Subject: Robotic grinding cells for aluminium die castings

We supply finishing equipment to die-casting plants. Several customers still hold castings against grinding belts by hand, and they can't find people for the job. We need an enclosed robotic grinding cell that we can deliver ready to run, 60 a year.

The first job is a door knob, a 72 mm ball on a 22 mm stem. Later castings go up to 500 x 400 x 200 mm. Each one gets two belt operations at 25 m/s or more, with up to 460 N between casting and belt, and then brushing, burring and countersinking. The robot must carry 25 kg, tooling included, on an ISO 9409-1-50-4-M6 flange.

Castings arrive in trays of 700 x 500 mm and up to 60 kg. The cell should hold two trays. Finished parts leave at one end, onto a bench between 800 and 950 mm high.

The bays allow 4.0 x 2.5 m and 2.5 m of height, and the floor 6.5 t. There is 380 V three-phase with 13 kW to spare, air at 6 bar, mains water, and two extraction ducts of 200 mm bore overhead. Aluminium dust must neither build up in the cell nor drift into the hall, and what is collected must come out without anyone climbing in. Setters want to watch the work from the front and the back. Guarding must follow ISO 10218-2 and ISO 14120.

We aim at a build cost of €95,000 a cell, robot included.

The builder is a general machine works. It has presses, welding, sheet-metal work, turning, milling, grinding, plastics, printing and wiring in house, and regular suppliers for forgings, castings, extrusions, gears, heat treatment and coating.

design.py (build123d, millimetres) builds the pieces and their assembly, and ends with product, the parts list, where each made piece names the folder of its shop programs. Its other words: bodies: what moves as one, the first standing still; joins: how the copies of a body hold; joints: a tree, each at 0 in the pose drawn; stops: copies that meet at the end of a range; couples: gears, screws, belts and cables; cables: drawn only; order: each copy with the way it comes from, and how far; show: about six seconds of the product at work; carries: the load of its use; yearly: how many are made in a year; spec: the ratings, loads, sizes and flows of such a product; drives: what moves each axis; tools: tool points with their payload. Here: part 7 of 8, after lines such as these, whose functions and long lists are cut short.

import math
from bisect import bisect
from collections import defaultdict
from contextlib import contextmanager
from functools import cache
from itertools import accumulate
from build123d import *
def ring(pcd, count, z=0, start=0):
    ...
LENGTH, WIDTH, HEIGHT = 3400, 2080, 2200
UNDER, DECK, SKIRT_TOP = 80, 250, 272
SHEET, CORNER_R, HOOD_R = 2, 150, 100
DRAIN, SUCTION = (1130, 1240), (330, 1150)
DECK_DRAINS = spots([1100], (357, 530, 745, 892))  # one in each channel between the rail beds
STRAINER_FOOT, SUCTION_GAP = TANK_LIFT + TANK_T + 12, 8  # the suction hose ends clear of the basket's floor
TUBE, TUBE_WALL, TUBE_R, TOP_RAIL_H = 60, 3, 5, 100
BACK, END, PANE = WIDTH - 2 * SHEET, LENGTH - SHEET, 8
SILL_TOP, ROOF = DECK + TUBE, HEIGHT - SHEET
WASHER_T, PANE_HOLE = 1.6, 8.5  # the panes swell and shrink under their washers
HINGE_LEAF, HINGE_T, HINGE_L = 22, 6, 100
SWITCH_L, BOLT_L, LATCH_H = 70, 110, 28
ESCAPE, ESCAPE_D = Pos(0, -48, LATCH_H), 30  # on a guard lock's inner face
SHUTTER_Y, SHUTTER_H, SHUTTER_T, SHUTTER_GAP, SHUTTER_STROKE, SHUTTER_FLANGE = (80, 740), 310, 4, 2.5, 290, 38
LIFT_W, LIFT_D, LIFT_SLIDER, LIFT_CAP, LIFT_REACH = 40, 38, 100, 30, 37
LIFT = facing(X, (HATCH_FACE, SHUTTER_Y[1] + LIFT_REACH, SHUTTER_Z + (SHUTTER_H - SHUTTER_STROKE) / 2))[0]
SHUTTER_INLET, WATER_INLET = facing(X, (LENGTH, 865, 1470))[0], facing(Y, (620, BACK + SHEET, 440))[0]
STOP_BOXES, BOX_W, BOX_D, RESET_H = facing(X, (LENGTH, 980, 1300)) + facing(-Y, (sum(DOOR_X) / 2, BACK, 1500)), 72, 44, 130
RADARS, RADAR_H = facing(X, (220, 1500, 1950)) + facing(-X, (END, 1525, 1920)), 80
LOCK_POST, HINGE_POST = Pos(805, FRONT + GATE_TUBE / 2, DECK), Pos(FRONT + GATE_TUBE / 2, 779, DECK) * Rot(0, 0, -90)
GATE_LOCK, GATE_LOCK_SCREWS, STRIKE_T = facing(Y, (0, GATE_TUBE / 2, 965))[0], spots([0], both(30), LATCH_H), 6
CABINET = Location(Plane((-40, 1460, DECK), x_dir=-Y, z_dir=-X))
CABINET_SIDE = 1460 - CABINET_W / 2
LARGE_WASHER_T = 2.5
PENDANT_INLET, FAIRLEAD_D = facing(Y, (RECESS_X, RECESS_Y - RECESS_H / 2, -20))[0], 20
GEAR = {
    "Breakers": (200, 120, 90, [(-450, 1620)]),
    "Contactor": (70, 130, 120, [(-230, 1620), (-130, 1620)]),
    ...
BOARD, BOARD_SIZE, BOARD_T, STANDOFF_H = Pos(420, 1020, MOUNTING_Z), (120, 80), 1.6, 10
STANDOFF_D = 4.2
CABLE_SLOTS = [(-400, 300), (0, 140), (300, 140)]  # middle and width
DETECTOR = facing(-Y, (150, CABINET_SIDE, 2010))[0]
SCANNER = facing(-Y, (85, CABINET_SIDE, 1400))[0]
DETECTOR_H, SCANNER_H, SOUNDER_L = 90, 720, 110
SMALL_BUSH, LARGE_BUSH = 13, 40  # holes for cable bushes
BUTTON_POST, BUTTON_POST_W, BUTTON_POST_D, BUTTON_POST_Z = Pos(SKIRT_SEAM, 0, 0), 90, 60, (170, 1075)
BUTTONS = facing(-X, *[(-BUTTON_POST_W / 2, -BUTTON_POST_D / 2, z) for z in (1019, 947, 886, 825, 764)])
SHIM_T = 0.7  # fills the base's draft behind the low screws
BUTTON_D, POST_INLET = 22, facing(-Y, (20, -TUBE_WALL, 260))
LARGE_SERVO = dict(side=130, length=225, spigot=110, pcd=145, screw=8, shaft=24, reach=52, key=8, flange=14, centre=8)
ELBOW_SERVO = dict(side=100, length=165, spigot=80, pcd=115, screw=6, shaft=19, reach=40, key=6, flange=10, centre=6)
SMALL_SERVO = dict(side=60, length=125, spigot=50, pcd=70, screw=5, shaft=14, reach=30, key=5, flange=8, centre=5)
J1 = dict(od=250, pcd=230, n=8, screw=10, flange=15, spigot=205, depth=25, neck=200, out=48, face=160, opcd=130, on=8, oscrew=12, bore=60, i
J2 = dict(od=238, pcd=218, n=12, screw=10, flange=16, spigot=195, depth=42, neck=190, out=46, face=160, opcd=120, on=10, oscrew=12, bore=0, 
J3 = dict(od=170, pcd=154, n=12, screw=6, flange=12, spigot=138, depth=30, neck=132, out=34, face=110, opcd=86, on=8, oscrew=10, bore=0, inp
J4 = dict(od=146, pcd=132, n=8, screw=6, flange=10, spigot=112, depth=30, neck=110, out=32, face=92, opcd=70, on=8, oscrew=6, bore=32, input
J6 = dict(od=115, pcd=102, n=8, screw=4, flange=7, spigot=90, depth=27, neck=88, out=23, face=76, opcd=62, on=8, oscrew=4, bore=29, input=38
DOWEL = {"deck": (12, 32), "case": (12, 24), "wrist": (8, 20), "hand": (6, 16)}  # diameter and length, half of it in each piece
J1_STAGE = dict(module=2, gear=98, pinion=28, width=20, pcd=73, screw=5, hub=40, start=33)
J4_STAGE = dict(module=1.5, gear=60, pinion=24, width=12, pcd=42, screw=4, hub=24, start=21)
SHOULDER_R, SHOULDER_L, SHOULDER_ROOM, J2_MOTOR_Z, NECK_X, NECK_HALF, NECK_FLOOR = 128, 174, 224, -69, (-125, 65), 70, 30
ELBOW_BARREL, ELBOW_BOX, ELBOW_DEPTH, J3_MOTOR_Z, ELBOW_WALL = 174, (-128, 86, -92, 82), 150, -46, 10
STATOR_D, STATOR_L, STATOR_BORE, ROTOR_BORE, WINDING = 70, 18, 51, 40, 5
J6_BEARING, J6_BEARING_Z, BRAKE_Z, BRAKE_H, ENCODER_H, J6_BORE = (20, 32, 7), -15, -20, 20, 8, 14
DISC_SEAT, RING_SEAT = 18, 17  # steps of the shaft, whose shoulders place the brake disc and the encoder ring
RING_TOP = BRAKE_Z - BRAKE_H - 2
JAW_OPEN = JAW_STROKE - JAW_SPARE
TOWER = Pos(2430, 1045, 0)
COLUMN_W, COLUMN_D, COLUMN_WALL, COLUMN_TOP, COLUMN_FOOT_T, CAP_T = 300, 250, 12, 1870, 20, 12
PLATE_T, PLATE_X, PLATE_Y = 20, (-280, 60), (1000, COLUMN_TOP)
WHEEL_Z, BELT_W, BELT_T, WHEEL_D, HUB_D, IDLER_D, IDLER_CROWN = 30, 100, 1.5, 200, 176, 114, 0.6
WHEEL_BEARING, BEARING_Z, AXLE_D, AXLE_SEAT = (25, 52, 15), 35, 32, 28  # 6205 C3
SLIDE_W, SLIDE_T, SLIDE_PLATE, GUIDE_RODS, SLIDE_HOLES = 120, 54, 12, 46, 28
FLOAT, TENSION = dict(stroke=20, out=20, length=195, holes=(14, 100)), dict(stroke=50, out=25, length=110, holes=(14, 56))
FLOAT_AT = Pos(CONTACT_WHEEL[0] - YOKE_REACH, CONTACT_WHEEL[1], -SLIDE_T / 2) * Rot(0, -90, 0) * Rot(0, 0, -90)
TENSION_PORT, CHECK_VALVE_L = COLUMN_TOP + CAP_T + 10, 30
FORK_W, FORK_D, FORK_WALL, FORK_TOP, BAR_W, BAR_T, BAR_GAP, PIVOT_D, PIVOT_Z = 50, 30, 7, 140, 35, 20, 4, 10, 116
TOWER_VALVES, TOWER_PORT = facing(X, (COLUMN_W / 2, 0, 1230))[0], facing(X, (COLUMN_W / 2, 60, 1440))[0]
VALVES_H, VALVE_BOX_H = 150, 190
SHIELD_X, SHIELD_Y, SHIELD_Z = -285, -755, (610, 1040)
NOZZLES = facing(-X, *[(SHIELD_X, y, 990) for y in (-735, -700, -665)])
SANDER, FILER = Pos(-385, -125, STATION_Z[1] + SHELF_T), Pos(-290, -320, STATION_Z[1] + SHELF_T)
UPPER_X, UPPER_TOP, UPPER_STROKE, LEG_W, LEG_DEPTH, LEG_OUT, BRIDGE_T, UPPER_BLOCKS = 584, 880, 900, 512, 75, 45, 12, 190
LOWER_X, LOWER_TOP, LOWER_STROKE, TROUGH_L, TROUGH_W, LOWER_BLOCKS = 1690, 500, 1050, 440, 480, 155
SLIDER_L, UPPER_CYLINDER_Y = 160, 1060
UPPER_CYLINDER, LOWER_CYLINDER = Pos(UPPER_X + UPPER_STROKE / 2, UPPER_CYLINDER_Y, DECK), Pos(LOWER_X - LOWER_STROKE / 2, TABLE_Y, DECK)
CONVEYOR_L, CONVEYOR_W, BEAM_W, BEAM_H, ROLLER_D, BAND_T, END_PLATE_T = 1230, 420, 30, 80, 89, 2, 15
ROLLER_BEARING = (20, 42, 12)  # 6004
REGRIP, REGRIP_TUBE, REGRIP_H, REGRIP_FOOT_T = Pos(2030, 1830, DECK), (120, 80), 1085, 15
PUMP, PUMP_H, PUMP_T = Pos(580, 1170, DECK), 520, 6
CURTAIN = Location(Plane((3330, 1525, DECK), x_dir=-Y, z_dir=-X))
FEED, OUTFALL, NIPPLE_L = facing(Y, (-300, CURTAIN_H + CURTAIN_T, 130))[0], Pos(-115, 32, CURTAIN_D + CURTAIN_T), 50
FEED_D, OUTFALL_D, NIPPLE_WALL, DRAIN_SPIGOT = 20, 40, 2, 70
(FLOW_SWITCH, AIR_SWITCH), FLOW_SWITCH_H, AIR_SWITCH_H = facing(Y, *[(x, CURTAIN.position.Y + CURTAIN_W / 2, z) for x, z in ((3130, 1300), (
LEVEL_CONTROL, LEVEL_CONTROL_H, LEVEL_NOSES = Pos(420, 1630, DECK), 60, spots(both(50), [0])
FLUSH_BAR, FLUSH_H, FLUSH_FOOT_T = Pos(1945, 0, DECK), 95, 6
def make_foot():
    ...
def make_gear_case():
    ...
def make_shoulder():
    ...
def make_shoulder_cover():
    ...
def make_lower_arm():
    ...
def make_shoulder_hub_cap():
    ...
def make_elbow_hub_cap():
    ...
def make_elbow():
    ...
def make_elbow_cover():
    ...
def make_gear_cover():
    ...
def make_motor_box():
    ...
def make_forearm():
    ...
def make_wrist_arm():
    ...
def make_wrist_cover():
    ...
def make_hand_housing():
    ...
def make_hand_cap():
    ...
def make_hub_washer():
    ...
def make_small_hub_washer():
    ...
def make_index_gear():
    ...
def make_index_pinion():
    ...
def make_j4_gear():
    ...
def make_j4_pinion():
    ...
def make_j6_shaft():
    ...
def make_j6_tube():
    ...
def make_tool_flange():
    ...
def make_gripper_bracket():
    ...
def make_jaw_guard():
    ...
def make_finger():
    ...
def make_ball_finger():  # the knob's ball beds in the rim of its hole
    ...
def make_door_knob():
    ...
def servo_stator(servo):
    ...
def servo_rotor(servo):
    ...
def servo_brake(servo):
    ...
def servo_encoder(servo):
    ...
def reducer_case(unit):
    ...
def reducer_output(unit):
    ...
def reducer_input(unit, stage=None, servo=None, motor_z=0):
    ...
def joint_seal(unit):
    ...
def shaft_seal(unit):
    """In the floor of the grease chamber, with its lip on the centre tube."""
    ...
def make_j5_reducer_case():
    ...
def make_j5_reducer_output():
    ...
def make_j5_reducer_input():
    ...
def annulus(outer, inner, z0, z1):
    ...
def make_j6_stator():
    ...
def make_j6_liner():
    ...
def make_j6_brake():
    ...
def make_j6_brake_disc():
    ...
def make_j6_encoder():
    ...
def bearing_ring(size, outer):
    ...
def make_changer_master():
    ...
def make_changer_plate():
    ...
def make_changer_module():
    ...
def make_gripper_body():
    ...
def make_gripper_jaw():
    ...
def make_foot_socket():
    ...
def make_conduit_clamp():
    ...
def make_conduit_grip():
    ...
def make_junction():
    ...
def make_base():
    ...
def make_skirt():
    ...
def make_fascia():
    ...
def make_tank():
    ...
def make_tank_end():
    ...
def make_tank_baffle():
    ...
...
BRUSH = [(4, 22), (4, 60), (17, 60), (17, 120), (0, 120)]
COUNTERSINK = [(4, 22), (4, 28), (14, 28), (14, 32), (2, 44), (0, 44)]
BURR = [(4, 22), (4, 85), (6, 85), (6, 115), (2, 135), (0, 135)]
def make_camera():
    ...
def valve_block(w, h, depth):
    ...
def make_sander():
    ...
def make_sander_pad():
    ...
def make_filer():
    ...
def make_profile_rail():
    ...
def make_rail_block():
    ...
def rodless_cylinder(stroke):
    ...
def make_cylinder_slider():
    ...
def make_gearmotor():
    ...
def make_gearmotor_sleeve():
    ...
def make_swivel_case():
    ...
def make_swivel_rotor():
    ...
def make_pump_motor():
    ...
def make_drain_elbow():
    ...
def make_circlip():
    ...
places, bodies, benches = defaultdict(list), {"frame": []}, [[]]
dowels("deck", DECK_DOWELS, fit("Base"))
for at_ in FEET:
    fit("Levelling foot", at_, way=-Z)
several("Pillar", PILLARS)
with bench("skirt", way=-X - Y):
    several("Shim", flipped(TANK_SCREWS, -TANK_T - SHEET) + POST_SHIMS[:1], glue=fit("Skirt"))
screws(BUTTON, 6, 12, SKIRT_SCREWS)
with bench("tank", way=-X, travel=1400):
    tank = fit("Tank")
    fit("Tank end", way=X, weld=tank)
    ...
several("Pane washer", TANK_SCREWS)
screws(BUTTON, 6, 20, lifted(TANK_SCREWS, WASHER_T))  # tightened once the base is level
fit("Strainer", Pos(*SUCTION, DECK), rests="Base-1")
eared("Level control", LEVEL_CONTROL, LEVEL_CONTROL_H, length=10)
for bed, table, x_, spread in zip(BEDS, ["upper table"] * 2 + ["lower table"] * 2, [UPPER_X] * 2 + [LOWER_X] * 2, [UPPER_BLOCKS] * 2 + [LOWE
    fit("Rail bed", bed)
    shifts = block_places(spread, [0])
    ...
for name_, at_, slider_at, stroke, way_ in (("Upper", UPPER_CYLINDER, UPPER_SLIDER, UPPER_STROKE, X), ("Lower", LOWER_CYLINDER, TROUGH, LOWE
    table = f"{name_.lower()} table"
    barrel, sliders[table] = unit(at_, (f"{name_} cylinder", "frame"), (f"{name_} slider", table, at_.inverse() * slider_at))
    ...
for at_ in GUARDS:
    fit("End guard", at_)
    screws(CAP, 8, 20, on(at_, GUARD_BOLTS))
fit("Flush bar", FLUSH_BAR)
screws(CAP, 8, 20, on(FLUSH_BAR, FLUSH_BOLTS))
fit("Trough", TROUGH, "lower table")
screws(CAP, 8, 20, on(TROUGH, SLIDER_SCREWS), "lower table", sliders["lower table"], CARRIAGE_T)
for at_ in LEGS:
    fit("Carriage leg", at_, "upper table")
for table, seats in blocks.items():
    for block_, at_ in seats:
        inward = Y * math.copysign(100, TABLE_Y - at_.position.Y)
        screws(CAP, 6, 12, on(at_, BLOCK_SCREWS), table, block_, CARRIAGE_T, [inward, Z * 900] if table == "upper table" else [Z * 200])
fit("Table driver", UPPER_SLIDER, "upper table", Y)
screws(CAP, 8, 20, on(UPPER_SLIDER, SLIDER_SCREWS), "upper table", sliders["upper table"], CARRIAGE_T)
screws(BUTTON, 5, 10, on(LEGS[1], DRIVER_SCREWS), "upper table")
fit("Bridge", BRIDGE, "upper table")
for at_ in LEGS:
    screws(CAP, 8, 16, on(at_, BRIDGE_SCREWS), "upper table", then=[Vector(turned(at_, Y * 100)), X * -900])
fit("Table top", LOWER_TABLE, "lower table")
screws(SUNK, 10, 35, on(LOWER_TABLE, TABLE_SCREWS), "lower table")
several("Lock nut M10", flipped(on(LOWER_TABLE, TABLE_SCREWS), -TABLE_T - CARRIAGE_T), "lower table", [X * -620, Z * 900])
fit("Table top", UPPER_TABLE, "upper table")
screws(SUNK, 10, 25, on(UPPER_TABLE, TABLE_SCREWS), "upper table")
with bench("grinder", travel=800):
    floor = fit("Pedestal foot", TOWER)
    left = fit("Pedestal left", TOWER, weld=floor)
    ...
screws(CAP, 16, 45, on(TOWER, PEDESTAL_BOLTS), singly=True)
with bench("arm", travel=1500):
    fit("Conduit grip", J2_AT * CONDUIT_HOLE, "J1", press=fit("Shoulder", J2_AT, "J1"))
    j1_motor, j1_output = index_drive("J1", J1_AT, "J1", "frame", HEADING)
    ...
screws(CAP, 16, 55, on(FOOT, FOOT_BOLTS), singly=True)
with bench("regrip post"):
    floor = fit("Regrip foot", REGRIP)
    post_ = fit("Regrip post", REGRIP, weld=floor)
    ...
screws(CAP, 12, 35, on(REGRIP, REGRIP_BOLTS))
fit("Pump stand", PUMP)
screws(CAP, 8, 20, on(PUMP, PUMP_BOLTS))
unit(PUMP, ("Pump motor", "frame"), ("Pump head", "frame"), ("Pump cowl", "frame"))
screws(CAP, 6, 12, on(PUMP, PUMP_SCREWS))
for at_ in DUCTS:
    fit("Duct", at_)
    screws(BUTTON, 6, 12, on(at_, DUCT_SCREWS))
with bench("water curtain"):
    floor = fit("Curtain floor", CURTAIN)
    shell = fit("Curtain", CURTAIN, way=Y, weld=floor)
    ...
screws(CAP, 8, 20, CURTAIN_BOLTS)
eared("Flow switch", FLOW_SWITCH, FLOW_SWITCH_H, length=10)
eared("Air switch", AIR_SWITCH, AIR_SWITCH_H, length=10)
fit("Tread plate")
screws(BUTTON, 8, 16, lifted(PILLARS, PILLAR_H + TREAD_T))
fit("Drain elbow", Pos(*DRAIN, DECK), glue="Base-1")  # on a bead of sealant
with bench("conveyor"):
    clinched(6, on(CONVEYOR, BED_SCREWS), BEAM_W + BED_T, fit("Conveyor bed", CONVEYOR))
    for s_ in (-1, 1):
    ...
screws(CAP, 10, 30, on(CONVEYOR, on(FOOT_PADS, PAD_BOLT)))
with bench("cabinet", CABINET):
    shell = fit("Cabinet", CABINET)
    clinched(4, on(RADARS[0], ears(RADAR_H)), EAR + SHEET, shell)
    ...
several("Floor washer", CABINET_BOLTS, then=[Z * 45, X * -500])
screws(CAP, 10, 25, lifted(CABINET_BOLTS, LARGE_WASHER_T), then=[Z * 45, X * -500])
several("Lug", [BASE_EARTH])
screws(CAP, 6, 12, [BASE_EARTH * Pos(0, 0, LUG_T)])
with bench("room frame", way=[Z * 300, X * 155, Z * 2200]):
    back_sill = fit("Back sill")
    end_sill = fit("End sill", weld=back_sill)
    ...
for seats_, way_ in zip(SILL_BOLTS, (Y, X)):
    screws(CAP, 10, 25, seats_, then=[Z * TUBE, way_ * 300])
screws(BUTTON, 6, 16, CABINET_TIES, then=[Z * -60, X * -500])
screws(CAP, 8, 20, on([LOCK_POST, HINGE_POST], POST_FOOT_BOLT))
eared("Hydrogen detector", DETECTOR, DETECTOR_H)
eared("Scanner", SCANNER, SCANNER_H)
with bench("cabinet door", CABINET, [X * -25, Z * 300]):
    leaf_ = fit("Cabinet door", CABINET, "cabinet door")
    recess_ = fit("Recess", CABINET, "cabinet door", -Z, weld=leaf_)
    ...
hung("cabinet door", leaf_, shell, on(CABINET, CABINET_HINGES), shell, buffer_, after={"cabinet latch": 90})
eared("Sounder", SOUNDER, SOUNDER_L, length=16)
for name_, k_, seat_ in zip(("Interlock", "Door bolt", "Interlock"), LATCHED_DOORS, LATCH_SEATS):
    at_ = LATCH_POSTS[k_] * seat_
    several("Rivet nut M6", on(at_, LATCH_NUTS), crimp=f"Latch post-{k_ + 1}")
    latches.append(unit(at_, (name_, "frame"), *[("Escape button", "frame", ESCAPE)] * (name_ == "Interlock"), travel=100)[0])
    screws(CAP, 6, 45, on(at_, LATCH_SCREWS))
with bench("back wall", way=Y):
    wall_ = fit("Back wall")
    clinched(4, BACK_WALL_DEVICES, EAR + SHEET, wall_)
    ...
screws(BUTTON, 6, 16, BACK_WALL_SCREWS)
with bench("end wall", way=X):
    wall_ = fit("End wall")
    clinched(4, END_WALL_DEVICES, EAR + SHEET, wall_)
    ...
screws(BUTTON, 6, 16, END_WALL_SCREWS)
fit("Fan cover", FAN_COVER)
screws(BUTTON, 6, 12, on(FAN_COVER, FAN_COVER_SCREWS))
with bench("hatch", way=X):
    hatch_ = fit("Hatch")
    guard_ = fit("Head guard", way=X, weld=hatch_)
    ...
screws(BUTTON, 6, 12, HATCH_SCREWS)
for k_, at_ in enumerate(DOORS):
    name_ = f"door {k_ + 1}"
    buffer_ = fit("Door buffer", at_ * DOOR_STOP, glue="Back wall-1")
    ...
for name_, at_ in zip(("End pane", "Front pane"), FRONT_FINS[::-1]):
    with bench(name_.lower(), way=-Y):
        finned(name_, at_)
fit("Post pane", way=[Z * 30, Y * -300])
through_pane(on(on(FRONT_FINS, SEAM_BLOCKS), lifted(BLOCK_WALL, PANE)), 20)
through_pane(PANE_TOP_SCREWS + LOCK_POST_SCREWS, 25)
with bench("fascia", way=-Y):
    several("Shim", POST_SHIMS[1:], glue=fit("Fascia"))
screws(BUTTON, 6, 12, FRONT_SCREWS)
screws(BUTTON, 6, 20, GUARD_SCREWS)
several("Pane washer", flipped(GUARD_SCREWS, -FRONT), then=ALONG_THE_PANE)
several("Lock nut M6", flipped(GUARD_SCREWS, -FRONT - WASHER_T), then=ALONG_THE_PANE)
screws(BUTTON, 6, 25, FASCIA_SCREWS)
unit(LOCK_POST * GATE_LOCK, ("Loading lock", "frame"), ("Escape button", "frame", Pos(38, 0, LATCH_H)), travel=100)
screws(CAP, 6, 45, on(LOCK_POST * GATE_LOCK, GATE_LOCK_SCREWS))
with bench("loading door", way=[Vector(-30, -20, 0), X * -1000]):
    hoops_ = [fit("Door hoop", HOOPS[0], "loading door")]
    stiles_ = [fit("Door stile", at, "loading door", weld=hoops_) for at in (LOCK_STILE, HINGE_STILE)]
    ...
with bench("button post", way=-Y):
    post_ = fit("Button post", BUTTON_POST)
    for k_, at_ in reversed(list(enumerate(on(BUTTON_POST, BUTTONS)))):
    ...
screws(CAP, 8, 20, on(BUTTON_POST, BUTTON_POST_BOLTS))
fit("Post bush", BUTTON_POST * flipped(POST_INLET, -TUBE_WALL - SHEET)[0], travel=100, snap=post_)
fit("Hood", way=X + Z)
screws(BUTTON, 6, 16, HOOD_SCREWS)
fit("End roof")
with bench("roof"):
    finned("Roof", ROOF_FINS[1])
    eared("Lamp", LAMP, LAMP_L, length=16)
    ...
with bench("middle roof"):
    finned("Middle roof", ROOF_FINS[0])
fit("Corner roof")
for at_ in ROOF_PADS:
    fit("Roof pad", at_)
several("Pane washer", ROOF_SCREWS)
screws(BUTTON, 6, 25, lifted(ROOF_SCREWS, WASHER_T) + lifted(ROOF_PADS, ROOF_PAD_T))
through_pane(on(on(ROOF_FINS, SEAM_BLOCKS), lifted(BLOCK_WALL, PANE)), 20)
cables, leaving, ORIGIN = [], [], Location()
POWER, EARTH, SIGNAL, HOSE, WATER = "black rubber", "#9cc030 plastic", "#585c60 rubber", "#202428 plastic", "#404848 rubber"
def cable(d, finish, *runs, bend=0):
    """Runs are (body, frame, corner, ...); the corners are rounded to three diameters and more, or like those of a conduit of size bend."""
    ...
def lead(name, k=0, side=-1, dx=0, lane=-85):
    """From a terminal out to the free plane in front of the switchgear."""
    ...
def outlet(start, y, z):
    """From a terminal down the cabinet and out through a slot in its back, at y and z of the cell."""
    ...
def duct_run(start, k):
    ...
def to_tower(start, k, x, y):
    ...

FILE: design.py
for k_, (d_, finish_, start_, x_) in enumerate(((10, HOSE, lead("Valve island", dx=-90), 5), (7, SIGNAL, lead("PLC", dx=100), -5))):
    cable(d_, finish_, *to_tower(start_, 4 + k_, x_, -16), ("tower", TOWER, (6, -82 - 10 * k_, 1050), (6, -82 - 10 * k_, 1260), (90, 52 + 14 * k_, 1440), (185, 52 + 14 * k_, 1440), (185, 22 + 14 * k_, 1370), (185, 22 + 14 * k_, 1305)))
VALVE_TOP = TOWER_VALVES.position.Z + VALVES_H / 2
FLOAT_PORT, TENSION_INLET = FLOAT_AT.position.Y - SLIDE_W / 2, COLUMN_D / 2 + PLATE_T - CHECK_VALVE_L
TO_FLOATS = ([(195, -18, 1380), (200, 60, 1400), (200, 100, 1425), (200, 100, FLOAT_PORT)],
             [(195, 12, 1400), (190, 58, 1430), (0, 58, 1430), (-120, -58, 1430), (-200, -58, 1430), (-200, -100, 1430), (-200, -100, FLOAT_PORT)])
TO_TENSIONERS = ([(195, -8, 1905), (60, -40, 1905), (-40, -60, TENSION_PORT), (-40, -TENSION_INLET, TENSION_PORT)], [(195, 2, 1915), (90, 30, 1905), (40, 60, TENSION_PORT), (40, TENSION_INLET, TENSION_PORT)])
TO_SPINDLES = ([(195, -38, 1372), (205, -90, 1372), (205, -137, 1372)], [(195, -28, 1740), (205, -70, 1785), (205, -137, 1785)],
               [(195, 22, 1410), (190, 60, 1450), (0, 60, 1450), (-120, -60, 1450), (-185, -60, 1450), (-205, 70, 1372), (-205, 137, 1372)])
for d_, finish_, shift_, routes in ((6, HOSE, 0, TO_FLOATS + TO_TENSIONERS), (8, HOSE, 0, TO_SPINDLES), (3, SIGNAL, 5, TO_FLOATS + TO_TENSIONERS)):
    for route in routes:
        cable(d_, finish_, ("tower", TOWER * Pos(shift_, 0, 0), (195, route[0][1], VALVE_TOP), *route))
for route in TO_TENSIONERS:  # the check valves' pilots
    cable(4, HOSE, ("tower", TOWER * Pos(-5, 0, 0), (195, route[0][1], VALVE_TOP), *route))


def to_pedestal(start, k, lane):
    return *duct_run(start, k), ("frame", TOWER, (60 + 8 * lane, 850, DECK + 46), (60 + 8 * lane, 190, DECK + 46), (80, 100, 420), (100, -220, 500))


for d_, finish_, start_, k_, y_ in ((8, HOSE, lead("Valve island", dx=-70), 6, -274), (5, SIGNAL, lead("PLC", dx=80), 14, -265)):
    cable(d_, finish_, *to_pedestal(start_, k_, -(k_ > 6)), ("frame", TOWER, (0, y_, 540), (-290, y_, 540), (-290, y_, 675)))
for k_, at_ in enumerate(NOZZLES, 1):
    y_ = at_.position.Y
    cable(6, HOSE, *to_pedestal(lead("Valve island", dx=-70 + 15 * k_), 6 + k_, k_), ("frame", TOWER, (60, -330, 700), (60, -402, 700), (60, -402, 990), (-230, -402, 990), (-230, y_, 990), (SHIELD_X + 7, y_, 990)))
cable(8, HOSE, ("frame", TOWER, (-300, -225, 865), (-300, -225, 885), (-440, -265, 880), (-440, -265, 945)), ("frame", TOWER * SANDER, (0, -45, 24)))
cable(8, HOSE, ("frame", TOWER, (-300, -285, 865), (-300, -285, 885), (-400, -360, 880), (-400, -360, 1005)), ("frame", TOWER * FILER * Rot(0, 0, 20), (-55, 0, 89)))
for k_, y_ in zip((10, 11, 15, 16), (-27, -9, 9, 27)):
    cable(6, HOSE, *duct_run(lead("Valve island", dx=18 + y_ / 2), k_), ("frame", REGRIP, (100, 70, 40), (100, y_, 40), (100, y_, 200), (100, y_, 900), (100, -85 + y_ * 0.8, 985), (52, -85 + y_ * 0.8, 985)))
cable(8, POWER, *duct_run(lead("Inverter", 0), 12), ("frame", ORIGIN, (2980, 1901, 300), (2980, 1300, 262), (2980, 470, 262), (3134, 470, 262), (3134, 675, 262)), ("frame", places["Gearmotor"][0], (298, -38, END_PLATE_T / 2 + 40), (190, -38, END_PLATE_T / 2 + 40)))
cable(8, POWER, *duct_run(lead("Inverter", 1), 13), ("frame", ORIGIN, (2900, 1940, 304), (3080, 2006, 304), (3330, 2006, 330), (3363, 1960, 400), (3363, 1960, 1550), (3363, 1654, 1550)))

# Tables, pump and water
for k_, (at_, stroke) in enumerate(((UPPER_CYLINDER, UPPER_STROKE), (LOWER_CYLINDER, LOWER_STROKE))):
    x_ = at_.position.X - (stroke + SLIDER_L) / 2 - 30
    for n_, dy_ in enumerate((-12, 12)):
        y_ = 1115 + 10 * (2 * k_ + n_)
        cable(8, HOSE, outlet(lead("Valve island", dx=40 + 15 * (2 * k_ + n_)), y_, 290), ("frame", ORIGIN, (280 + 5 * n_, y_, 290), (284 + 9 * n_, at_.position.Y + dy_, 290), (x_, at_.position.Y + dy_, 290)))
    y_ = 1157 + 10 * k_
    cable(6, HOSE, outlet(lead("Valve island", side=1, dx=15 * k_), y_, 272), ("frame", ORIGIN, (272, y_, 272), (272, at_.position.Y, 272), (x_, at_.position.Y, 272)))
    cable(4, SIGNAL, outlet(lead("PLC", dx=20 + 15 * k_), y_, 312), ("frame", ORIGIN, (290, y_, 312), (290, at_.position.Y, 312), (x_, at_.position.Y, 312)))
cable(8, POWER, outlet(lead("Inverter", 2), 1200, 300), ("frame", PUMP, (-200, 30, 50), (-160, 200, 10), (0, 200, 10), (0, 200, PUMP_H + 66), (0, 54, PUMP_H + 66)))
cable(25, WATER, ("frame", ORIGIN, (*SUCTION, STRAINER_FOOT + SUCTION_GAP), (*SUCTION, 700), (SUCTION[0], PUMP.position.Y, DECK + PUMP_H + 66)), ("frame", PUMP, (-154, 0, PUMP_H + 66)))
cable(25, WATER, ("frame", PUMP, (-110, 80, PUMP_H + 66), (-110, 480, PUMP_H + 66), (-110, 530, 14)), ("frame", ORIGIN, (2800, 1700, 264), (2980, 1990, 270), (3130, 1995, 282)), ("frame", FLOW_SWITCH, (0, -FLOW_SWITCH_H / 2, 45)))
cable(25, WATER, ("frame", FLOW_SWITCH, (0, FLOW_SWITCH_H / 2, 45), (0, 660, 45)), ("frame", CURTAIN * FEED, (0, 0, 207), (0, 0, NIPPLE_L)))
cable(16, WATER, ("frame", PUMP, (-110, 0, PUMP_H + 7), (-110, 0, 10), (-110, -55, 10)), ("frame", ORIGIN, (1945, 1115, 260)), ("frame", FLUSH_BAR, (0, 1040, FLUSH_H), (0, DECK_DRAINS[-1].position.Y + 20, FLUSH_H)))
cable(12, WATER, ("frame", ORIGIN, (900, 2140, 6), (620, 2140, 6)), ("frame", WATER_INLET, (0, 0, 62), (0, 0, -200)), ("frame", LEVEL_CONTROL, (50, 160, 45), (50, LEVEL_CONTROL_H / 2, 45)))
cable(5, SIGNAL, outlet(lead("PLC", side=1, dx=20), 1720, 280), ("frame", LEVEL_CONTROL, (-50, 90, 30), (-50, LEVEL_CONTROL_H / 2, 30)))
cable(5, SIGNAL, *duct_run(lead("Safety relay", dx=52), 17), ("frame", ORIGIN, (3060, 1971, 304), (3190, 1971, 330)), ("frame", FLOW_SWITCH, (-60, 0, 21), (-30, 0, 21)))
cable(5, SIGNAL, ("frame", FLOW_SWITCH, (-30, 30, 21), (-70, 30, 21)), ("frame", AIR_SWITCH, (70, 0, 21), (35, 0, 21)))

cable(48, WATER, ("frame", CURTAIN * OUTFALL, (0, 0, NIPPLE_L)), ("frame", ORIGIN, (2700, 1640, 274), (2000, 1640, 274), (1750, DRAIN[1], 274)), ("frame", Pos(*DRAIN, DECK), (DRAIN_SPIGOT, 0, OUTFALL.position.Y)))

# Safety circuit, lamp and signals
TOP_LANE = ROOF - TOP_RAIL_H - 5


def aloft(start, k):
    return outlet(start, 1730 + 8 * k, 330), ("frame", ORIGIN, (250, 1730 + 8 * k, 330), (250, 1730 + 8 * k, TOP_LANE))


for k_, (start_, ending) in enumerate((
        (lead("Safety relay", dx=-20), [(400, 2005, TOP_LANE), (960, 2005, TOP_LANE), (960, 2005, 1978), (1019, 2005, 1978)]),
        (lead("Safety relay", dx=20), [(400, 2000, TOP_LANE), (1980, 2000, TOP_LANE), (1980, 2000, 600), (2039, 2000, 600)]),
        (lead("Safety relay", dx=0), [(400, 1995, TOP_LANE), (3320, 1995, TOP_LANE), (3320, 1000, TOP_LANE), (3320, 960, 1900), (3378, 960, 1790), (3378, 885, 1790)]),
        (lead("Fuse block", side=1, dx=50), [(1200, 1400, TOP_LANE), (1340, 1400, TOP_LANE), (1340, 1400, 2180), (1410, 1400, 2180)]),
        (lead("PLC", dx=45), [(250, 850, TOP_LANE), (240, CABINET_SIDE - 3, 2118), (-20, CABINET_SIDE - 3, 2118), (-20, 860, 2148), (-20, 905, 2148)]),
        (lead("Safety relay", dx=-36), [(400, 1990, TOP_LANE), (1970, 1990, TOP_LANE), (1970, 2054, 1900), (1970, 2054, 1536)]),
        (lead("Safety relay", dx=-42), [(400, 1985, TOP_LANE), (930, 1985, TOP_LANE), (930, 1985, 1450), (930, BACK + SHEET, 1450)]),
        (lead("Safety relay", dx=-48), [(250, 1660, 2020), (240, 1620, 1950), (240, 1555, 1950)]),
        (lead("Safety relay", dx=-54), [(400, 1980, TOP_LANE), (3310, 1980, TOP_LANE), (3310, 1660, TOP_LANE), (3310, 1660, 1920), (3378, 1640, 1920), (3378, 1580, 1920)]),
        (lead("Safety relay", dx=-60), [(400, 1975, TOP_LANE), (3300, 1975, TOP_LANE), (3300, 980, TOP_LANE), (3300, 980, 1300), (LENGTH, 980, 1300)]))):
    cable(5, SIGNAL, *aloft(start_, k_), ("frame", ORIGIN, *ending))
# The shutter's three hoses, its end sensors and its switch; each has a plug at the hatch
for k_, (d_, finish_, start_, y_) in enumerate((*[(4, HOSE, lead("Valve island", side=1, dx=85 + 8 * k), 200 - 20 * k) for k in range(3)], (4, SIGNAL, lead("PLC", side=1, dx=50), 120), (5, SIGNAL, lead("Safety relay", dx=58), -200))):
    lane_, (u_, v_, _) = 1968 - 6 * k_, ring(14, 5)[k_].position
    cable(d_, finish_, *aloft(start_, 10 + k_), ("frame", ORIGIN, (400, lane_, TOP_LANE), (3290 - 6 * k_, lane_, TOP_LANE), (3290 - 6 * k_, 865 + u_, TOP_LANE)),
          ("frame", SHUTTER_INLET, (u_, v_, -110 - 6 * k_), (u_, v_, 24)), ("frame", LIFT, (60, y_, 16), (LIFT_W / 2, y_, 16)))
for start_, at_, h_ in ((lead("PLC", dx=115), DETECTOR, DETECTOR_H), (lead("Safety relay", dx=8), SCANNER, SCANNER_H)):
    cable(5, SIGNAL, ("frame", CABINET, *start_), ("frame", at_, (0, -h_ / 2 - 30, -40), (0, -h_ / 2 - 30, 24), (-16, -h_ / 2, 24)))


def to_front(start, k):
    x, y = 228 + 6 * k, 1180 + 8 * k
    return outlet(start, y, 325), ("frame", ORIGIN, (x + 20, y, 325), (x, 1000, 275), (x, 200, 275), (400, 105 + 6 * k, 256))


for k_, start_ in enumerate((lead("Safety relay", dx=14), lead("PLC", dx=-45))):
    x_, z_ = 17.5 + 5 * k_, BUTTONS[k_].position.Z
    cable(4.5, SIGNAL, *to_front(start_, k_), ("frame", BUTTON_POST, (x_, 105 + 6 * k_, 256), (x_, 20, 260), (x_, -30, 260), (x_, -30, z_), (-5, -30, z_)))
cable(5, SIGNAL, *to_front(lead("Safety relay", dx=-24), 2), ("frame", ORIGIN, (850, 117, 256), (850, 54, 340)), ("frame", LOCK_POST * GATE_LOCK, (-45, 0, 14), (-20, 0, 14)))
for upper_, lower_, out_ in ((1, 2, 57), (2, 3, 57), (0, 4, 76)):  # the reset shares the stop button's lead
    cable(4, SIGNAL, ("frame", BUTTON_POST * BUTTONS[upper_], (0, -5, -40), (0, -5, -out_)), ("frame", BUTTON_POST * BUTTONS[lower_], (0, 5, -out_), (0, 5, -40)))


# ================================================================ a work cycle: the knob is rolled on the first belt, then on the second, and set down

def arm(*angles):
    return {f"J{k}": angle for k, angle in enumerate(angles, 1)}


BEFORE_WHEEL, ABOVE_TABLE, ON_TABLE = arm(-82.5, 7.5, -18, -87, 165, 169), arm(-80, 10, -34, -130, 76, 150), arm(-79.4, 5.4, -41.7, -144.5, 76.5, 148.9)
# The hand points at the wheel, so that the belt's 460 N pass within 9 degrees of the wrist's centre, 296 away: with 100 N of drag, J4 bears 48 N m, J5 24 and J6 15.
# For faces that must be ground with the hand across the force, the float's regulator leaves 180 N.
ON_WHEEL = [arm(-69.6, 8.3, -21.3, -70.9, 147.5, 161.4), arm(-70.7, 5.4, -16.4, -84.5, 153.5, 167.8), arm(-69.6, 7.9, -15.2, -95.3, 143.2, 174.6)]


def grinding(belt, poses):
    return [{"move": pose | {belt: 1440 * k}, "seconds": 0.3} for k, pose in enumerate([*poses, BEFORE_WHEEL], 1)]


show = [
    {"move": {"shutter": SHUTTER_STROKE}, "seconds": 0.4},
    {"move": arm(-8, 18, -32), "seconds": 0.4},
    {"move": arm(-65, 24, -27, -90, 80, 170), "seconds": 0.6},
    {"move": BEFORE_WHEEL, "seconds": 0.4},
    *grinding("belt 1", ON_WHEEL),
    {"move": ABOVE_TABLE, "seconds": 0.4},
    {"move": {"tower": 180, "upper table": UPPER_STROKE, "lower table": LOWER_STROKE}, "seconds": 2.2},
    {"move": BEFORE_WHEEL, "seconds": 0.4},
    *grinding("belt 2", ON_WHEEL[::-1]),
    {"move": ABOVE_TABLE, "seconds": 0.4},
    {"move": ON_TABLE, "seconds": 0.3},
    {"move": {"jaw 1": JAW_OPEN, "jaw 2": JAW_OPEN}, "seconds": 0.2},
    {"move": {"shutter": 0, "conveyor": 360}, "seconds": 0.6},
]


def copies(name, shape):
    return [at * shape for at in places[name]]


if __name__ == "__main__":
    assembly = Compound(children=[
        *copies("Base", make_base()),  # Base
        *copies("Skirt", make_skirt()),  # Skirt
        *copies("Fascia", make_fascia()),  # Fascia
        *copies("Tank", make_tank()),  # Tank
        *copies("Tank front", make_tank_front()),  # Tank front
        *copies("Tank end", make_tank_end()),  # Tank end
        *copies("Tank baffle", make_tank_baffle()),  # Tank baffle
        *copies("Tank handle", make_tank_handle()),  # Tank handle
        *copies("Back sill", make_back_sill()),  # Back sill
        *copies("End sill", make_end_sill()),  # End sill
        *copies("Post", make_post()),  # Post
        *copies("Corner post", make_corner_post()),  # Corner post
        *copies("Latch post", make_latch_post()),  # Latch post
        *copies("Back rail", make_back_rail()),  # Back rail
        *copies("Front rail", make_front_rail()),  # Front rail
        *copies("Left rail", make_left_rail()),  # Left rail
        *copies("Roof rail", make_roof_rail()),  # Roof rail
        *copies("Hood rail", make_hood_rail()),  # Hood rail
        *copies("End rail", make_end_rail()),  # End rail
        *copies("Top rail", make_top_rail()),  # Top rail
        *copies("Hinge post", make_hinge_post()),  # Hinge post
        *copies("Lock post", make_lock_post()),  # Lock post
        *copies("Post foot", make_post_foot()),  # Post foot
        *copies("Gate stop", make_gate_stop()),  # Gate stop
        *copies("Back wall", make_back_wall()),  # Back wall
        *copies("End wall", make_end_wall()),  # End wall
        *copies("Hatch", make_hatch()),  # Hatch
        *copies("Hatch rib", make_hatch_rib()),  # Hatch rib
        *copies("Shutter", make_shutter()),  # Shutter
        *copies("Shutter guide", make_shutter_guide()),  # Shutter guide
        *copies("Head guard", make_head_guard()),  # Head guard
        *copies("Head cheek", make_head_cheek()),  # Head cheek
        *copies("Fan cover", make_fan_cover()),  # Fan cover
        *copies("Hood", make_hood()),  # Hood
        *copies("Roof", make_roof()),  # Roof
        *copies("Corner roof", make_corner_roof()),  # Corner roof
        *copies("Middle roof", make_middle_roof()),  # Middle roof
        *copies("End roof", make_end_roof()),  # End roof
        *copies("Front pane", make_front_pane()),  # Front pane
        *copies("Post pane", make_post_pane()),  # Post pane
        *copies("End pane", make_end_pane()),  # End pane
        *copies("Seam fin", make_seam_fin()),  # Seam fin
        *copies("Loading door", make_loading_door()),  # Loading door
        *copies("Door hoop", make_door_hoop()),  # Door hoop
        *copies("Door stile", make_door_stile()),  # Door stile
        *copies("Pane block", make_pane_block()),  # Pane block
        *copies("Roof pad", make_roof_pad()),  # Roof pad
        *copies("Collar", make_collar()),  # Collar
        *copies("Collar flange", make_collar_flange()),  # Collar flange
        *copies("Door", make_door()),  # Door
        *copies("Strike plate", make_strike_plate()),  # Strike plate
        *copies("Window", make_window()),  # Window
        *copies("Lattice", make_lattice()),  # Lattice
        *copies("Door rail", make_door_rail()),  # Door rail
        *copies("Cabinet", make_cabinet()),  # Cabinet
        *copies("Cabinet rim", make_cabinet_rim()),  # Cabinet rim
        *copies("Cabinet door", make_cabinet_door()),  # Cabinet door
        *copies("Recess", make_recess()),  # Recess
        *copies("Pendant hook", make_pendant_hook()),  # Pendant hook
        *copies("Mounting plate", make_mounting_plate()),  # Mounting plate
        *copies("Driver board", make_driver_board()),  # Driver board
        *copies("Side cover", make_side_cover()),  # Side cover
        *copies("Button post", make_button_post()),  # Button post
        *copies("Post cover", make_post_cover()),  # Post cover
        *copies("Button post cap", make_button_post_cap()),  # Button post cap
        *copies("Foot", make_foot()),  # Foot
        *copies("Gear case", make_gear_case()),  # Gear case
        *copies("Shoulder", make_shoulder()),  # Shoulder
        *copies("Shoulder cover", make_shoulder_cover()),  # Shoulder cover
        *copies("Lower arm", make_lower_arm()),  # Lower arm
        *copies("Shoulder hub cap", make_shoulder_hub_cap()),  # Shoulder hub cap
        *copies("Elbow hub cap", make_elbow_hub_cap()),  # Elbow hub cap
        *copies("Elbow", make_elbow()),  # Elbow
        *copies("Elbow cover", make_elbow_cover()),  # Elbow cover
        *copies("Gear cover", make_gear_cover()),  # Gear cover
        *copies("Motor box", make_motor_box()),  # Motor box
        *copies("Forearm", make_forearm()),  # Forearm
        *copies("Wrist arm", make_wrist_arm()),  # Wrist arm
        *copies("Wrist cover", make_wrist_cover()),  # Wrist cover
        *copies("Hand housing", make_hand_housing()),  # Hand housing
        *copies("J6 liner", make_j6_liner()),  # J6 liner
        *copies("Hand cap", make_hand_cap()),  # Hand cap
        *copies("Index gear", make_index_gear()),  # Index gear
        *copies("Index pinion", make_index_pinion()),  # Index pinion
        *copies("J4 gear", make_j4_gear()),  # J4 gear
        *copies("J4 pinion", make_j4_pinion()),  # J4 pinion
        *copies("J6 shaft", make_j6_shaft()),  # J6 shaft
        *copies("J6 tube", make_j6_tube()),  # J6 tube
        *copies("Hub washer", make_hub_washer()),  # Hub washer
        *copies("Small hub washer", make_small_hub_washer()),  # Small hub washer
        *copies("Tool flange", make_tool_flange()),  # Tool flange
        *copies("Gripper bracket", make_gripper_bracket()),  # Gripper bracket
        *copies("Jaw guard", make_jaw_guard()),  # Jaw guard
        *copies("Finger", make_finger()),  # Finger
        *copies("Ball finger", make_ball_finger()),  # Ball finger
        *copies("Door knob", make_door_knob()),  # Door knob
        *copies("Pedestal foot", make_pedestal_foot()),  # Pedestal foot
        *copies("Pedestal left", make_pedestal_left()),  # Pedestal left
        *copies("Pedestal right", make_pedestal_right()),  # Pedestal right
        *copies("Pedestal front", make_pedestal_front()),  # Pedestal front
        *copies("Pedestal back", make_pedestal_back()),  # Pedestal back
        *copies("Pedestal seat", make_pedestal_seat()),  # Pedestal seat
        *copies("Pedestal lid", make_pedestal_lid()),  # Pedestal lid
        *copies("Column foot", make_column_foot()),  # Column foot
        *copies("Column face", make_column_face()),  # Column face
        *copies("Column side", make_column_side()),  # Column side
        *copies("Column cover", make_column_cover()),  # Column cover
        *copies("Column cap", make_column_cap()),  # Column cap
        *copies("Camera block", make_camera_block()),  # Camera block
        *copies("Wheel plate", make_wheel_plate()),  # Wheel plate
        *copies("Yoke", make_yoke()),  # Yoke
        *copies("Fork foot", make_fork_foot()),  # Fork foot
        *copies("Tracking fork", make_tracking_fork()),  # Tracking fork
        *copies("Tracking bar", make_tracking_bar()),  # Tracking bar
        *copies("Axle", make_axle()),  # Axle
        *copies("Contact wheel", make_contact_wheel()),  # Contact wheel
        *copies("Idler", make_idler()),  # Idler
        *copies("Drive wheel", make_drive_wheel()),  # Drive wheel
        *copies("Spindle plate", make_spindle_plate()),  # Spindle plate
        *copies("Station plate", make_station_plate()),  # Station plate
        *copies("Station spacer", make_station_spacer()),  # Station spacer
        *copies("Station shelf", make_station_shelf()),  # Station shelf
        *copies("Station gusset", make_station_gusset()),  # Station gusset
        *copies("Shield", make_shield()),  # Shield
        *copies("Rail bed", make_rail_bed()),  # Rail bed
        *copies("Carriage leg", make_carriage_leg()),  # Carriage leg
        *copies("Bridge", make_bridge()),  # Bridge
        *copies("Table top", make_table_top()),  # Table top
        *copies("Trough", make_trough()),  # Trough
        *copies("Table driver", make_table_driver()),  # Table driver
        *copies("End guard", make_end_guard()),  # End guard
        *copies("Conveyor beam", make_conveyor_beam()),  # Conveyor beam
        *copies("End plate", make_end_plate()),  # End plate
        *copies("Jack block", make_jack_block()),  # Jack block
        *copies("Roller tube", make_roller_tube()),  # Roller tube
        *copies("Roller stub", make_roller_stub()),  # Roller stub
        *copies("Drive stub", make_drive_stub()),  # Drive stub
        *copies("Conveyor bed", make_conveyor_bed()),  # Conveyor bed
        *copies("Guide", make_guide()),  # Guide
        *copies("Trestle leg", make_trestle_leg()),  # Trestle leg
        *copies("Trestle rung", make_trestle_rung()),  # Trestle rung
        *copies("Top pad", make_top_pad()),  # Top pad
        *copies("Brace pad", make_brace_pad()),  # Brace pad
        *copies("Brace", make_brace()),  # Brace
        *copies("Leg gusset", make_leg_gusset()),  # Leg gusset
        *copies("Foot pad", make_foot_pad()),  # Foot pad
        *copies("Regrip foot", make_regrip_foot()),  # Regrip foot
        *copies("Regrip post", make_regrip_post()),  # Regrip post
        *copies("Regrip cap", make_regrip_cap()),  # Regrip cap
        *copies("Regrip gusset", make_regrip_gusset()),  # Regrip gusset
        *copies("Pump stand", make_pump_stand()),  # Pump stand
        *copies("Curtain", make_curtain()),  # Curtain
        *copies("Curtain floor", make_curtain_floor()),  # Curtain floor
        *copies("Curtain top", make_curtain_top()),  # Curtain top
        *copies("Feed nipple", make_feed_nipple()),  # Feed nipple
        *copies("Outfall nipple", make_outfall_nipple()),  # Outfall nipple
        *copies("Sump wall", make_sump_wall()),  # Sump wall
        *copies("Weir", make_weir()),  # Weir
        *copies("Weir cover", make_weir_cover()),  # Weir cover
        *copies("Weir pool", make_weir_pool()),  # Weir pool
        *copies("Mist baffle", make_mist_baffle()),  # Mist baffle
        *copies("Duct", make_duct()),  # Duct
        *copies("Tread plate", make_tread_plate()),  # Tread plate
        *copies("Large servo stator", servo_stator(LARGE_SERVO)),  # Large servo stator
        *copies("Large servo rotor", servo_rotor(LARGE_SERVO)),  # Large servo rotor
        *copies("Large servo brake", servo_brake(LARGE_SERVO)),  # Large servo brake
        *copies("Large servo encoder", servo_encoder(LARGE_SERVO)),  # Large servo encoder
        *copies("Elbow servo stator", servo_stator(ELBOW_SERVO)),  # Elbow servo stator
        *copies("Elbow servo rotor", servo_rotor(ELBOW_SERVO)),  # Elbow servo rotor
        *copies("Elbow servo brake", servo_brake(ELBOW_SERVO)),  # Elbow servo brake
        *copies("Elbow servo encoder", servo_encoder(ELBOW_SERVO)),  # Elbow servo encoder
        *copies("Small servo stator", servo_stator(SMALL_SERVO)),  # Small servo stator
        *copies("Small servo rotor", servo_rotor(SMALL_SERVO)),  # Small servo rotor
        *copies("Small servo brake", servo_brake(SMALL_SERVO)),  # Small servo brake
        *copies("Small servo encoder", servo_encoder(SMALL_SERVO)),  # Small servo encoder
        *copies("Index reducer case", reducer_case(J1)),  # Index reducer case
        *copies("Index reducer output", reducer_output(J1)),  # Index reducer output
        *copies("Index reducer input", reducer_input(J1, J1_STAGE)),  # Index reducer input
        *copies("J2 reducer case", reducer_case(J2)),  # J2 reducer case
        *copies("J2 reducer output", reducer_output(J2)),  # J2 reducer output
        *copies("J2 reducer input", reducer_input(J2, servo=LARGE_SERVO, motor_z=J2_MOTOR_Z)),  # J2 reducer input
        *copies("J3 reducer case", reducer_case(J3)),  # J3 reducer case
        *copies("J3 reducer output", reducer_output(J3)),  # J3 reducer output
        *copies("J3 reducer input", reducer_input(J3, servo=ELBOW_SERVO, motor_z=J3_MOTOR_Z)),  # J3 reducer input
        *copies("J4 reducer case", reducer_case(J4)),  # J4 reducer case
        *copies("J4 reducer output", reducer_output(J4)),  # J4 reducer output
        *copies("J4 reducer input", reducer_input(J4, J4_STAGE)),  # J4 reducer input
        *copies("J5 reducer case", make_j5_reducer_case()),  # J5 reducer case
        *copies("J5 reducer output", make_j5_reducer_output()),  # J5 reducer output
        *copies("J5 reducer input", make_j5_reducer_input()),  # J5 reducer input
        *copies("J6 reducer case", reducer_case(J6)),  # J6 reducer case
        *copies("J6 reducer output", reducer_output(J6)),  # J6 reducer output
        *copies("J6 reducer input", reducer_input(J6)),  # J6 reducer input
        *copies("Index seal", joint_seal(J1)),  # Index seal
        *copies("J2 seal", joint_seal(J2)),  # J2 seal
        *copies("J3 seal", joint_seal(J3)),  # J3 seal
        *copies("J4 seal", joint_seal(J4)),  # J4 seal
        *copies("J6 seal", joint_seal(J6)),  # J6 seal
        *copies("Index tube seal", shaft_seal(J1)),  # Index tube seal
        *copies("J4 tube seal", shaft_seal(J4)),  # J4 tube seal
        *copies("J6 stator", make_j6_stator()),  # J6 stator
        *copies("J6 rotor", annulus(STATOR_BORE - 1, ROTOR_BORE, 0, STATOR_L + 2)),  # J6 rotor
        *copies("J6 bearing inner", bearing_ring(J6_BEARING, False)),  # J6 bearing inner
        *copies("J6 bearing outer", bearing_ring(J6_BEARING, True)),  # J6 bearing outer
        *copies("J6 brake", make_j6_brake()),  # J6 brake
        *copies("J6 brake disc", make_j6_brake_disc()),  # J6 brake disc

        *copies("J6 encoder", make_j6_encoder()),  # J6 encoder
        *copies("J6 encoder ring", annulus(32, RING_SEAT, BRAKE_Z - BRAKE_H - ENCODER_H, RING_TOP)),  # J6 encoder ring
        *copies("Changer master", make_changer_master()),  # Changer master
        *copies("Changer plate", make_changer_plate()),  # Changer plate
        *copies("Changer module", make_changer_module()),  # Changer module
        *copies("Gripper body", make_gripper_body()),  # Gripper body
        *copies("Gripper jaw", make_gripper_jaw()),  # Gripper jaw
        *copies("Foot socket", make_foot_socket()),  # Foot socket
        *copies("Conduit clamp", make_conduit_clamp()),  # Conduit clamp
        *copies("Conduit grip", make_conduit_grip()),  # Conduit grip
        *copies("Junction", make_junction()),  # Junction
        *copies("Levelling foot", make_levelling_foot()),  # Levelling foot
        *copies("Tank roller", make_tank_roller()),  # Tank roller
        *copies("Strainer", make_strainer()),  # Strainer
        *copies("Fixed leaf", hinge_leaf(-1)),  # Fixed leaf
        *copies("Door leaf", hinge_leaf(1)),  # Door leaf
        *copies("Loading lock", make_loading_lock()),  # Loading lock
        *copies("Bow handle", make_bow_handle()),  # Bow handle
        *copies("Door gasket", make_door_gasket()),  # Door gasket
        *copies("Interlock", latch(SWITCH_L)),  # Interlock
        *copies("Escape button", button_head(ESCAPE_D, 0, 16)),  # Escape button
        *copies("Door bolt", latch(BOLT_L)),  # Door bolt
        *copies("Door pull", make_door_pull()),  # Door pull
        *copies("Lamp", make_lamp()),  # Lamp
        *copies("Hydrogen detector", make_detector()),  # Hydrogen detector
        *copies("Scanner", make_scanner()),  # Scanner
        *copies("Sounder", make_sounder()),  # Sounder
        *copies("Hatch switch", make_hatch_switch()),  # Hatch switch
        *copies("Hatch knob", make_hatch_knob()),  # Hatch knob
        *copies("Shutter cylinder", make_shutter_cylinder()),  # Shutter cylinder
        *copies("Shutter slider", make_shutter_slider()),  # Shutter slider
        *copies("Stop box", housing(BOX_W, BOX_W, BOX_D)),  # Stop box
        *copies("Reset box", make_reset_box()),  # Reset box
        *copies("Radar", housing(110, RADAR_H, 40)),  # Radar
        *copies("Touch panel", make_touch_panel()),  # Touch panel
        *copies("Touch glass", inlay(PANEL_GLASS, PANEL_T, PANE_ROOM)),  # Touch glass
        *copies("Screen", make_screen()),  # Screen
        *copies("Screen glass", inlay(SCREEN_GLASS, SCREEN_T, PANE_ROOM)),  # Screen glass
        *copies("Pendant", make_pendant()),  # Pendant
        *copies("Pendant reel", make_pendant_reel()),  # Pendant reel
        *copies("Pendant glass", inlay(PENDANT_GLASS, PENDANT_T, PANE_ROOM)),  # Pendant glass
        *copies("Pendant keypad", make_keypad()),  # Pendant keypad
        *copies("Pendant stop", button_head(32, 0, 22)),  # Pendant stop
        *copies("Filter fan", filter_grille(52)),  # Filter fan
        *copies("Outlet filter", filter_grille(14)),  # Outlet filter
        *copies("Main switch", make_main_switch()),  # Main switch
        *copies("Main switch handle", make_main_switch_handle()),  # Main switch handle
        *copies("Cabinet lock", make_lock()),  # Cabinet lock
        *copies("Lock handle", make_lock_handle()),  # Lock handle
        *copies("Lock tongue", make_lock_tongue()),  # Lock tongue
        *copies("Stop button", button_body(56, 16)),  # Stop button
        *copies("Stop button head", button_head(42, 16, 44)),  # Stop button head
        *copies("Push button", button_body(30, 10)),  # Push button
        *copies("Push button head", button_head(24, 10, 18)),  # Push button head
        *copies("Button nut", ring_nut(BUTTON_D, TUBE_WALL)),  # Button nut
        *copies("Breakers", switchgear(*GEAR["Breakers"][:3])),  # Breakers
        *copies("Branch breakers", switchgear(*GEAR["Branch breakers"][:3])),  # Branch breakers
        *copies("Fuse block", switchgear(*GEAR["Fuse block"][:3])),  # Fuse block
        *copies("Contactor", switchgear(*GEAR["Contactor"][:3])),  # Contactor
        *copies("Safety relay", switchgear(*GEAR["Safety relay"][:3])),  # Safety relay
        *copies("Power supply", switchgear(*GEAR["Power supply"][:3])),  # Power supply
        *copies("PLC", switchgear(*GEAR["PLC"][:3])),  # PLC
        *copies("Robot controller", switchgear(*GEAR["Robot controller"][:3])),  # Robot controller
        *copies("Servo amplifier", switchgear(*GEAR["Servo amplifier"][:3])),  # Servo amplifier
        *copies("Servo drive", switchgear(*GEAR["Servo drive"][:3])),  # Servo drive
        *copies("Inverter", switchgear(*GEAR["Inverter"][:3])),  # Inverter
        *copies("Vision computer", switchgear(*GEAR["Vision computer"][:3])),  # Vision computer
        *copies("Valve island", switchgear(*GEAR["Valve island"][:3])),  # Valve island
        *copies("Air service unit", switchgear(*GEAR["Air service unit"][:3])),  # Air service unit
        *copies("Earth bar", valve_block(*GEAR["Earth bar"][:3])),  # Earth bar
        *copies("Standoff", annulus(STANDOFF_D, 3, 0, STANDOFF_H)),  # Standoff
        *copies("Air nozzle", make_air_nozzle()),  # Air nozzle
        *copies("Sensor bush", cable_bush(SMALL_BUSH, SHEET)),  # Sensor bush
        *copies("Post bush", cable_bush(SMALL_BUSH, SHEET + TUBE_WALL)),  # Post bush
        *copies("Wall bush", cable_bush(LARGE_BUSH, SHEET, 26)),  # Wall bush
        *copies("Pendant bush", cable_bush(FAIRLEAD_D, SHEET)),  # Pendant bush
        *copies("Wide grommet", slot_grommet(*CABLE_SLOTS[0])),  # Wide grommet
        *copies("Narrow grommet", slot_grommet(*CABLE_SLOTS[1])),  # Narrow grommet
        *copies("Side grommet", slot_grommet(*CABLE_SLOTS[2])),  # Side grommet
        *copies("Weld stud", revolved([(0, 0), (3.75, 0), (3.75, 1), (3, 1), (3, 12), (0, 12)])),  # Weld stud
        *copies("Lug", make_lug()),  # Lug
        *copies("Rivet nut M4", rivet_nut(4)),  # Rivet nut M4
        *copies("Rivet nut M6", rivet_nut(6)),  # Rivet nut M6
        *copies("Clinch nut M4", clinch_nut(4)),  # Clinch nut M4
        *copies("Clinch nut M6", clinch_nut(6)),  # Clinch nut M6
        *copies("Lock nut M4", lock_nut(4)),  # Lock nut M4
        *copies("Lock nut M6", lock_nut(6)),  # Lock nut M6
        *copies("Lock nut M10", lock_nut(10)),  # Lock nut M10
        *copies("Pane washer", annulus(18, 6.4, 0, WASHER_T)),  # Pane washer
        *copies("Shim", annulus(20, 10, 0, SHIM_T)),  # Shim
        *copies("Drain elbow", make_drain_elbow()),  # Drain elbow
        *copies("Gland", make_gland()),  # Gland
        *copies("Gland nut", ring_nut(32, SHEET)),  # Gland nut
        *copies("Cabinet buffer", door_buffer(2 * HINGE_T)),  # Cabinet buffer
        *copies("Door buffer", door_buffer(2 * HINGE_T - SHEET)),  # Door buffer
        *copies("Sanding disc", annulus(124, 10, 154, 155)),  # Sanding disc
        *copies("Float cylinder", slide_body(FLOAT)),  # Float cylinder
        *copies("Float rods", slide_rods(FLOAT)),  # Float rods
        *copies("Tension cylinder", slide_body(TENSION)),  # Tension cylinder
        *copies("Tension rods", slide_rods(TENSION)),  # Tension rods
        *copies("Check valve", make_check_valve()),  # Check valve
        *copies("Wheel bearing inner", bearing_ring(WHEEL_BEARING, False)),  # Wheel bearing inner
        *copies("Wheel bearing outer", bearing_ring(WHEEL_BEARING, True)),  # Wheel bearing outer
        *copies("Circlip", make_circlip()),  # Circlip
        *copies("Axle washer", annulus(30, 10.5, 0, 2.5)),  # Axle washer
        *copies("Floor washer", annulus(30, 10.5, 0, LARGE_WASHER_T)),  # Floor washer
        *copies("Tyre", annulus(WHEEL_D, HUB_D + 0.06, 0, BELT_W)),  # Tyre
        *copies("Abrasive belt", make_abrasive_belt()),  # Abrasive belt
        *copies("Spindle", make_spindle_body()),  # Spindle
        *copies("Brush shaft", spindle_shaft(BRUSH)),  # Brush shaft
        *copies("Burr shaft", spindle_shaft(BURR)),  # Burr shaft
        *copies("Rear spindle", make_spindle_body()),  # Rear spindle
        *copies("Countersink shaft", spindle_shaft(COUNTERSINK)),  # Countersink shaft
        *copies("Camera", make_camera()),  # Camera
        *copies("Tower valves", valve_block(90, VALVES_H, 60)),  # Tower valves
        *copies("Station valves", valve_block(90, VALVE_BOX_H, 56)),  # Station valves
        *copies("Sander", make_sander()),  # Sander
        *copies("Sander pad", make_sander_pad()),  # Sander pad
        *copies("Filer", make_filer()),  # Filer
        *copies("Profile rail", make_profile_rail()),  # Profile rail
        *copies("Rail block", make_rail_block()),  # Rail block
        *copies("Upper cylinder", rodless_cylinder(UPPER_STROKE)),  # Upper cylinder
        *copies("Upper slider", make_cylinder_slider()),  # Upper slider
        *copies("Lower cylinder", rodless_cylinder(LOWER_STROKE)),  # Lower cylinder
        *copies("Lower slider", make_cylinder_slider()),  # Lower slider
        *copies("Roller bearing inner", bearing_ring(ROLLER_BEARING, False)),  # Roller bearing inner
        *copies("Roller bearing outer", bearing_ring(ROLLER_BEARING, True)),  # Roller bearing outer
        *copies("Conveyor belt", make_conveyor_belt()),  # Conveyor belt
        *copies("Gearmotor", make_gearmotor()),  # Gearmotor
        *copies("Gearmotor sleeve", make_gearmotor_sleeve()),  # Gearmotor sleeve
        *copies("Cross pin", revolved([(0, 0), (2.5, 0), (2.5, 30), (0, 30)])),  # Cross pin
        *copies("Deck dowel", dowel(*DOWEL["deck"])),  # Deck dowel
        *copies("Case dowel", dowel(*DOWEL["case"])),  # Case dowel
        *copies("Wrist dowel", dowel(*DOWEL["wrist"])),  # Wrist dowel
        *copies("Hand dowel", dowel(*DOWEL["hand"])),  # Hand dowel
        *copies("Pivot pin", dowel(PIVOT_D, FORK_W)),  # Pivot pin
        *copies("Swivel case", make_swivel_case()),  # Swivel case
        *copies("Swivel rotor", make_swivel_rotor()),  # Swivel rotor
        *copies("Swivel jaw", make_gripper_jaw()),  # Swivel jaw
        *copies("Pump motor", make_pump_motor()),  # Pump motor
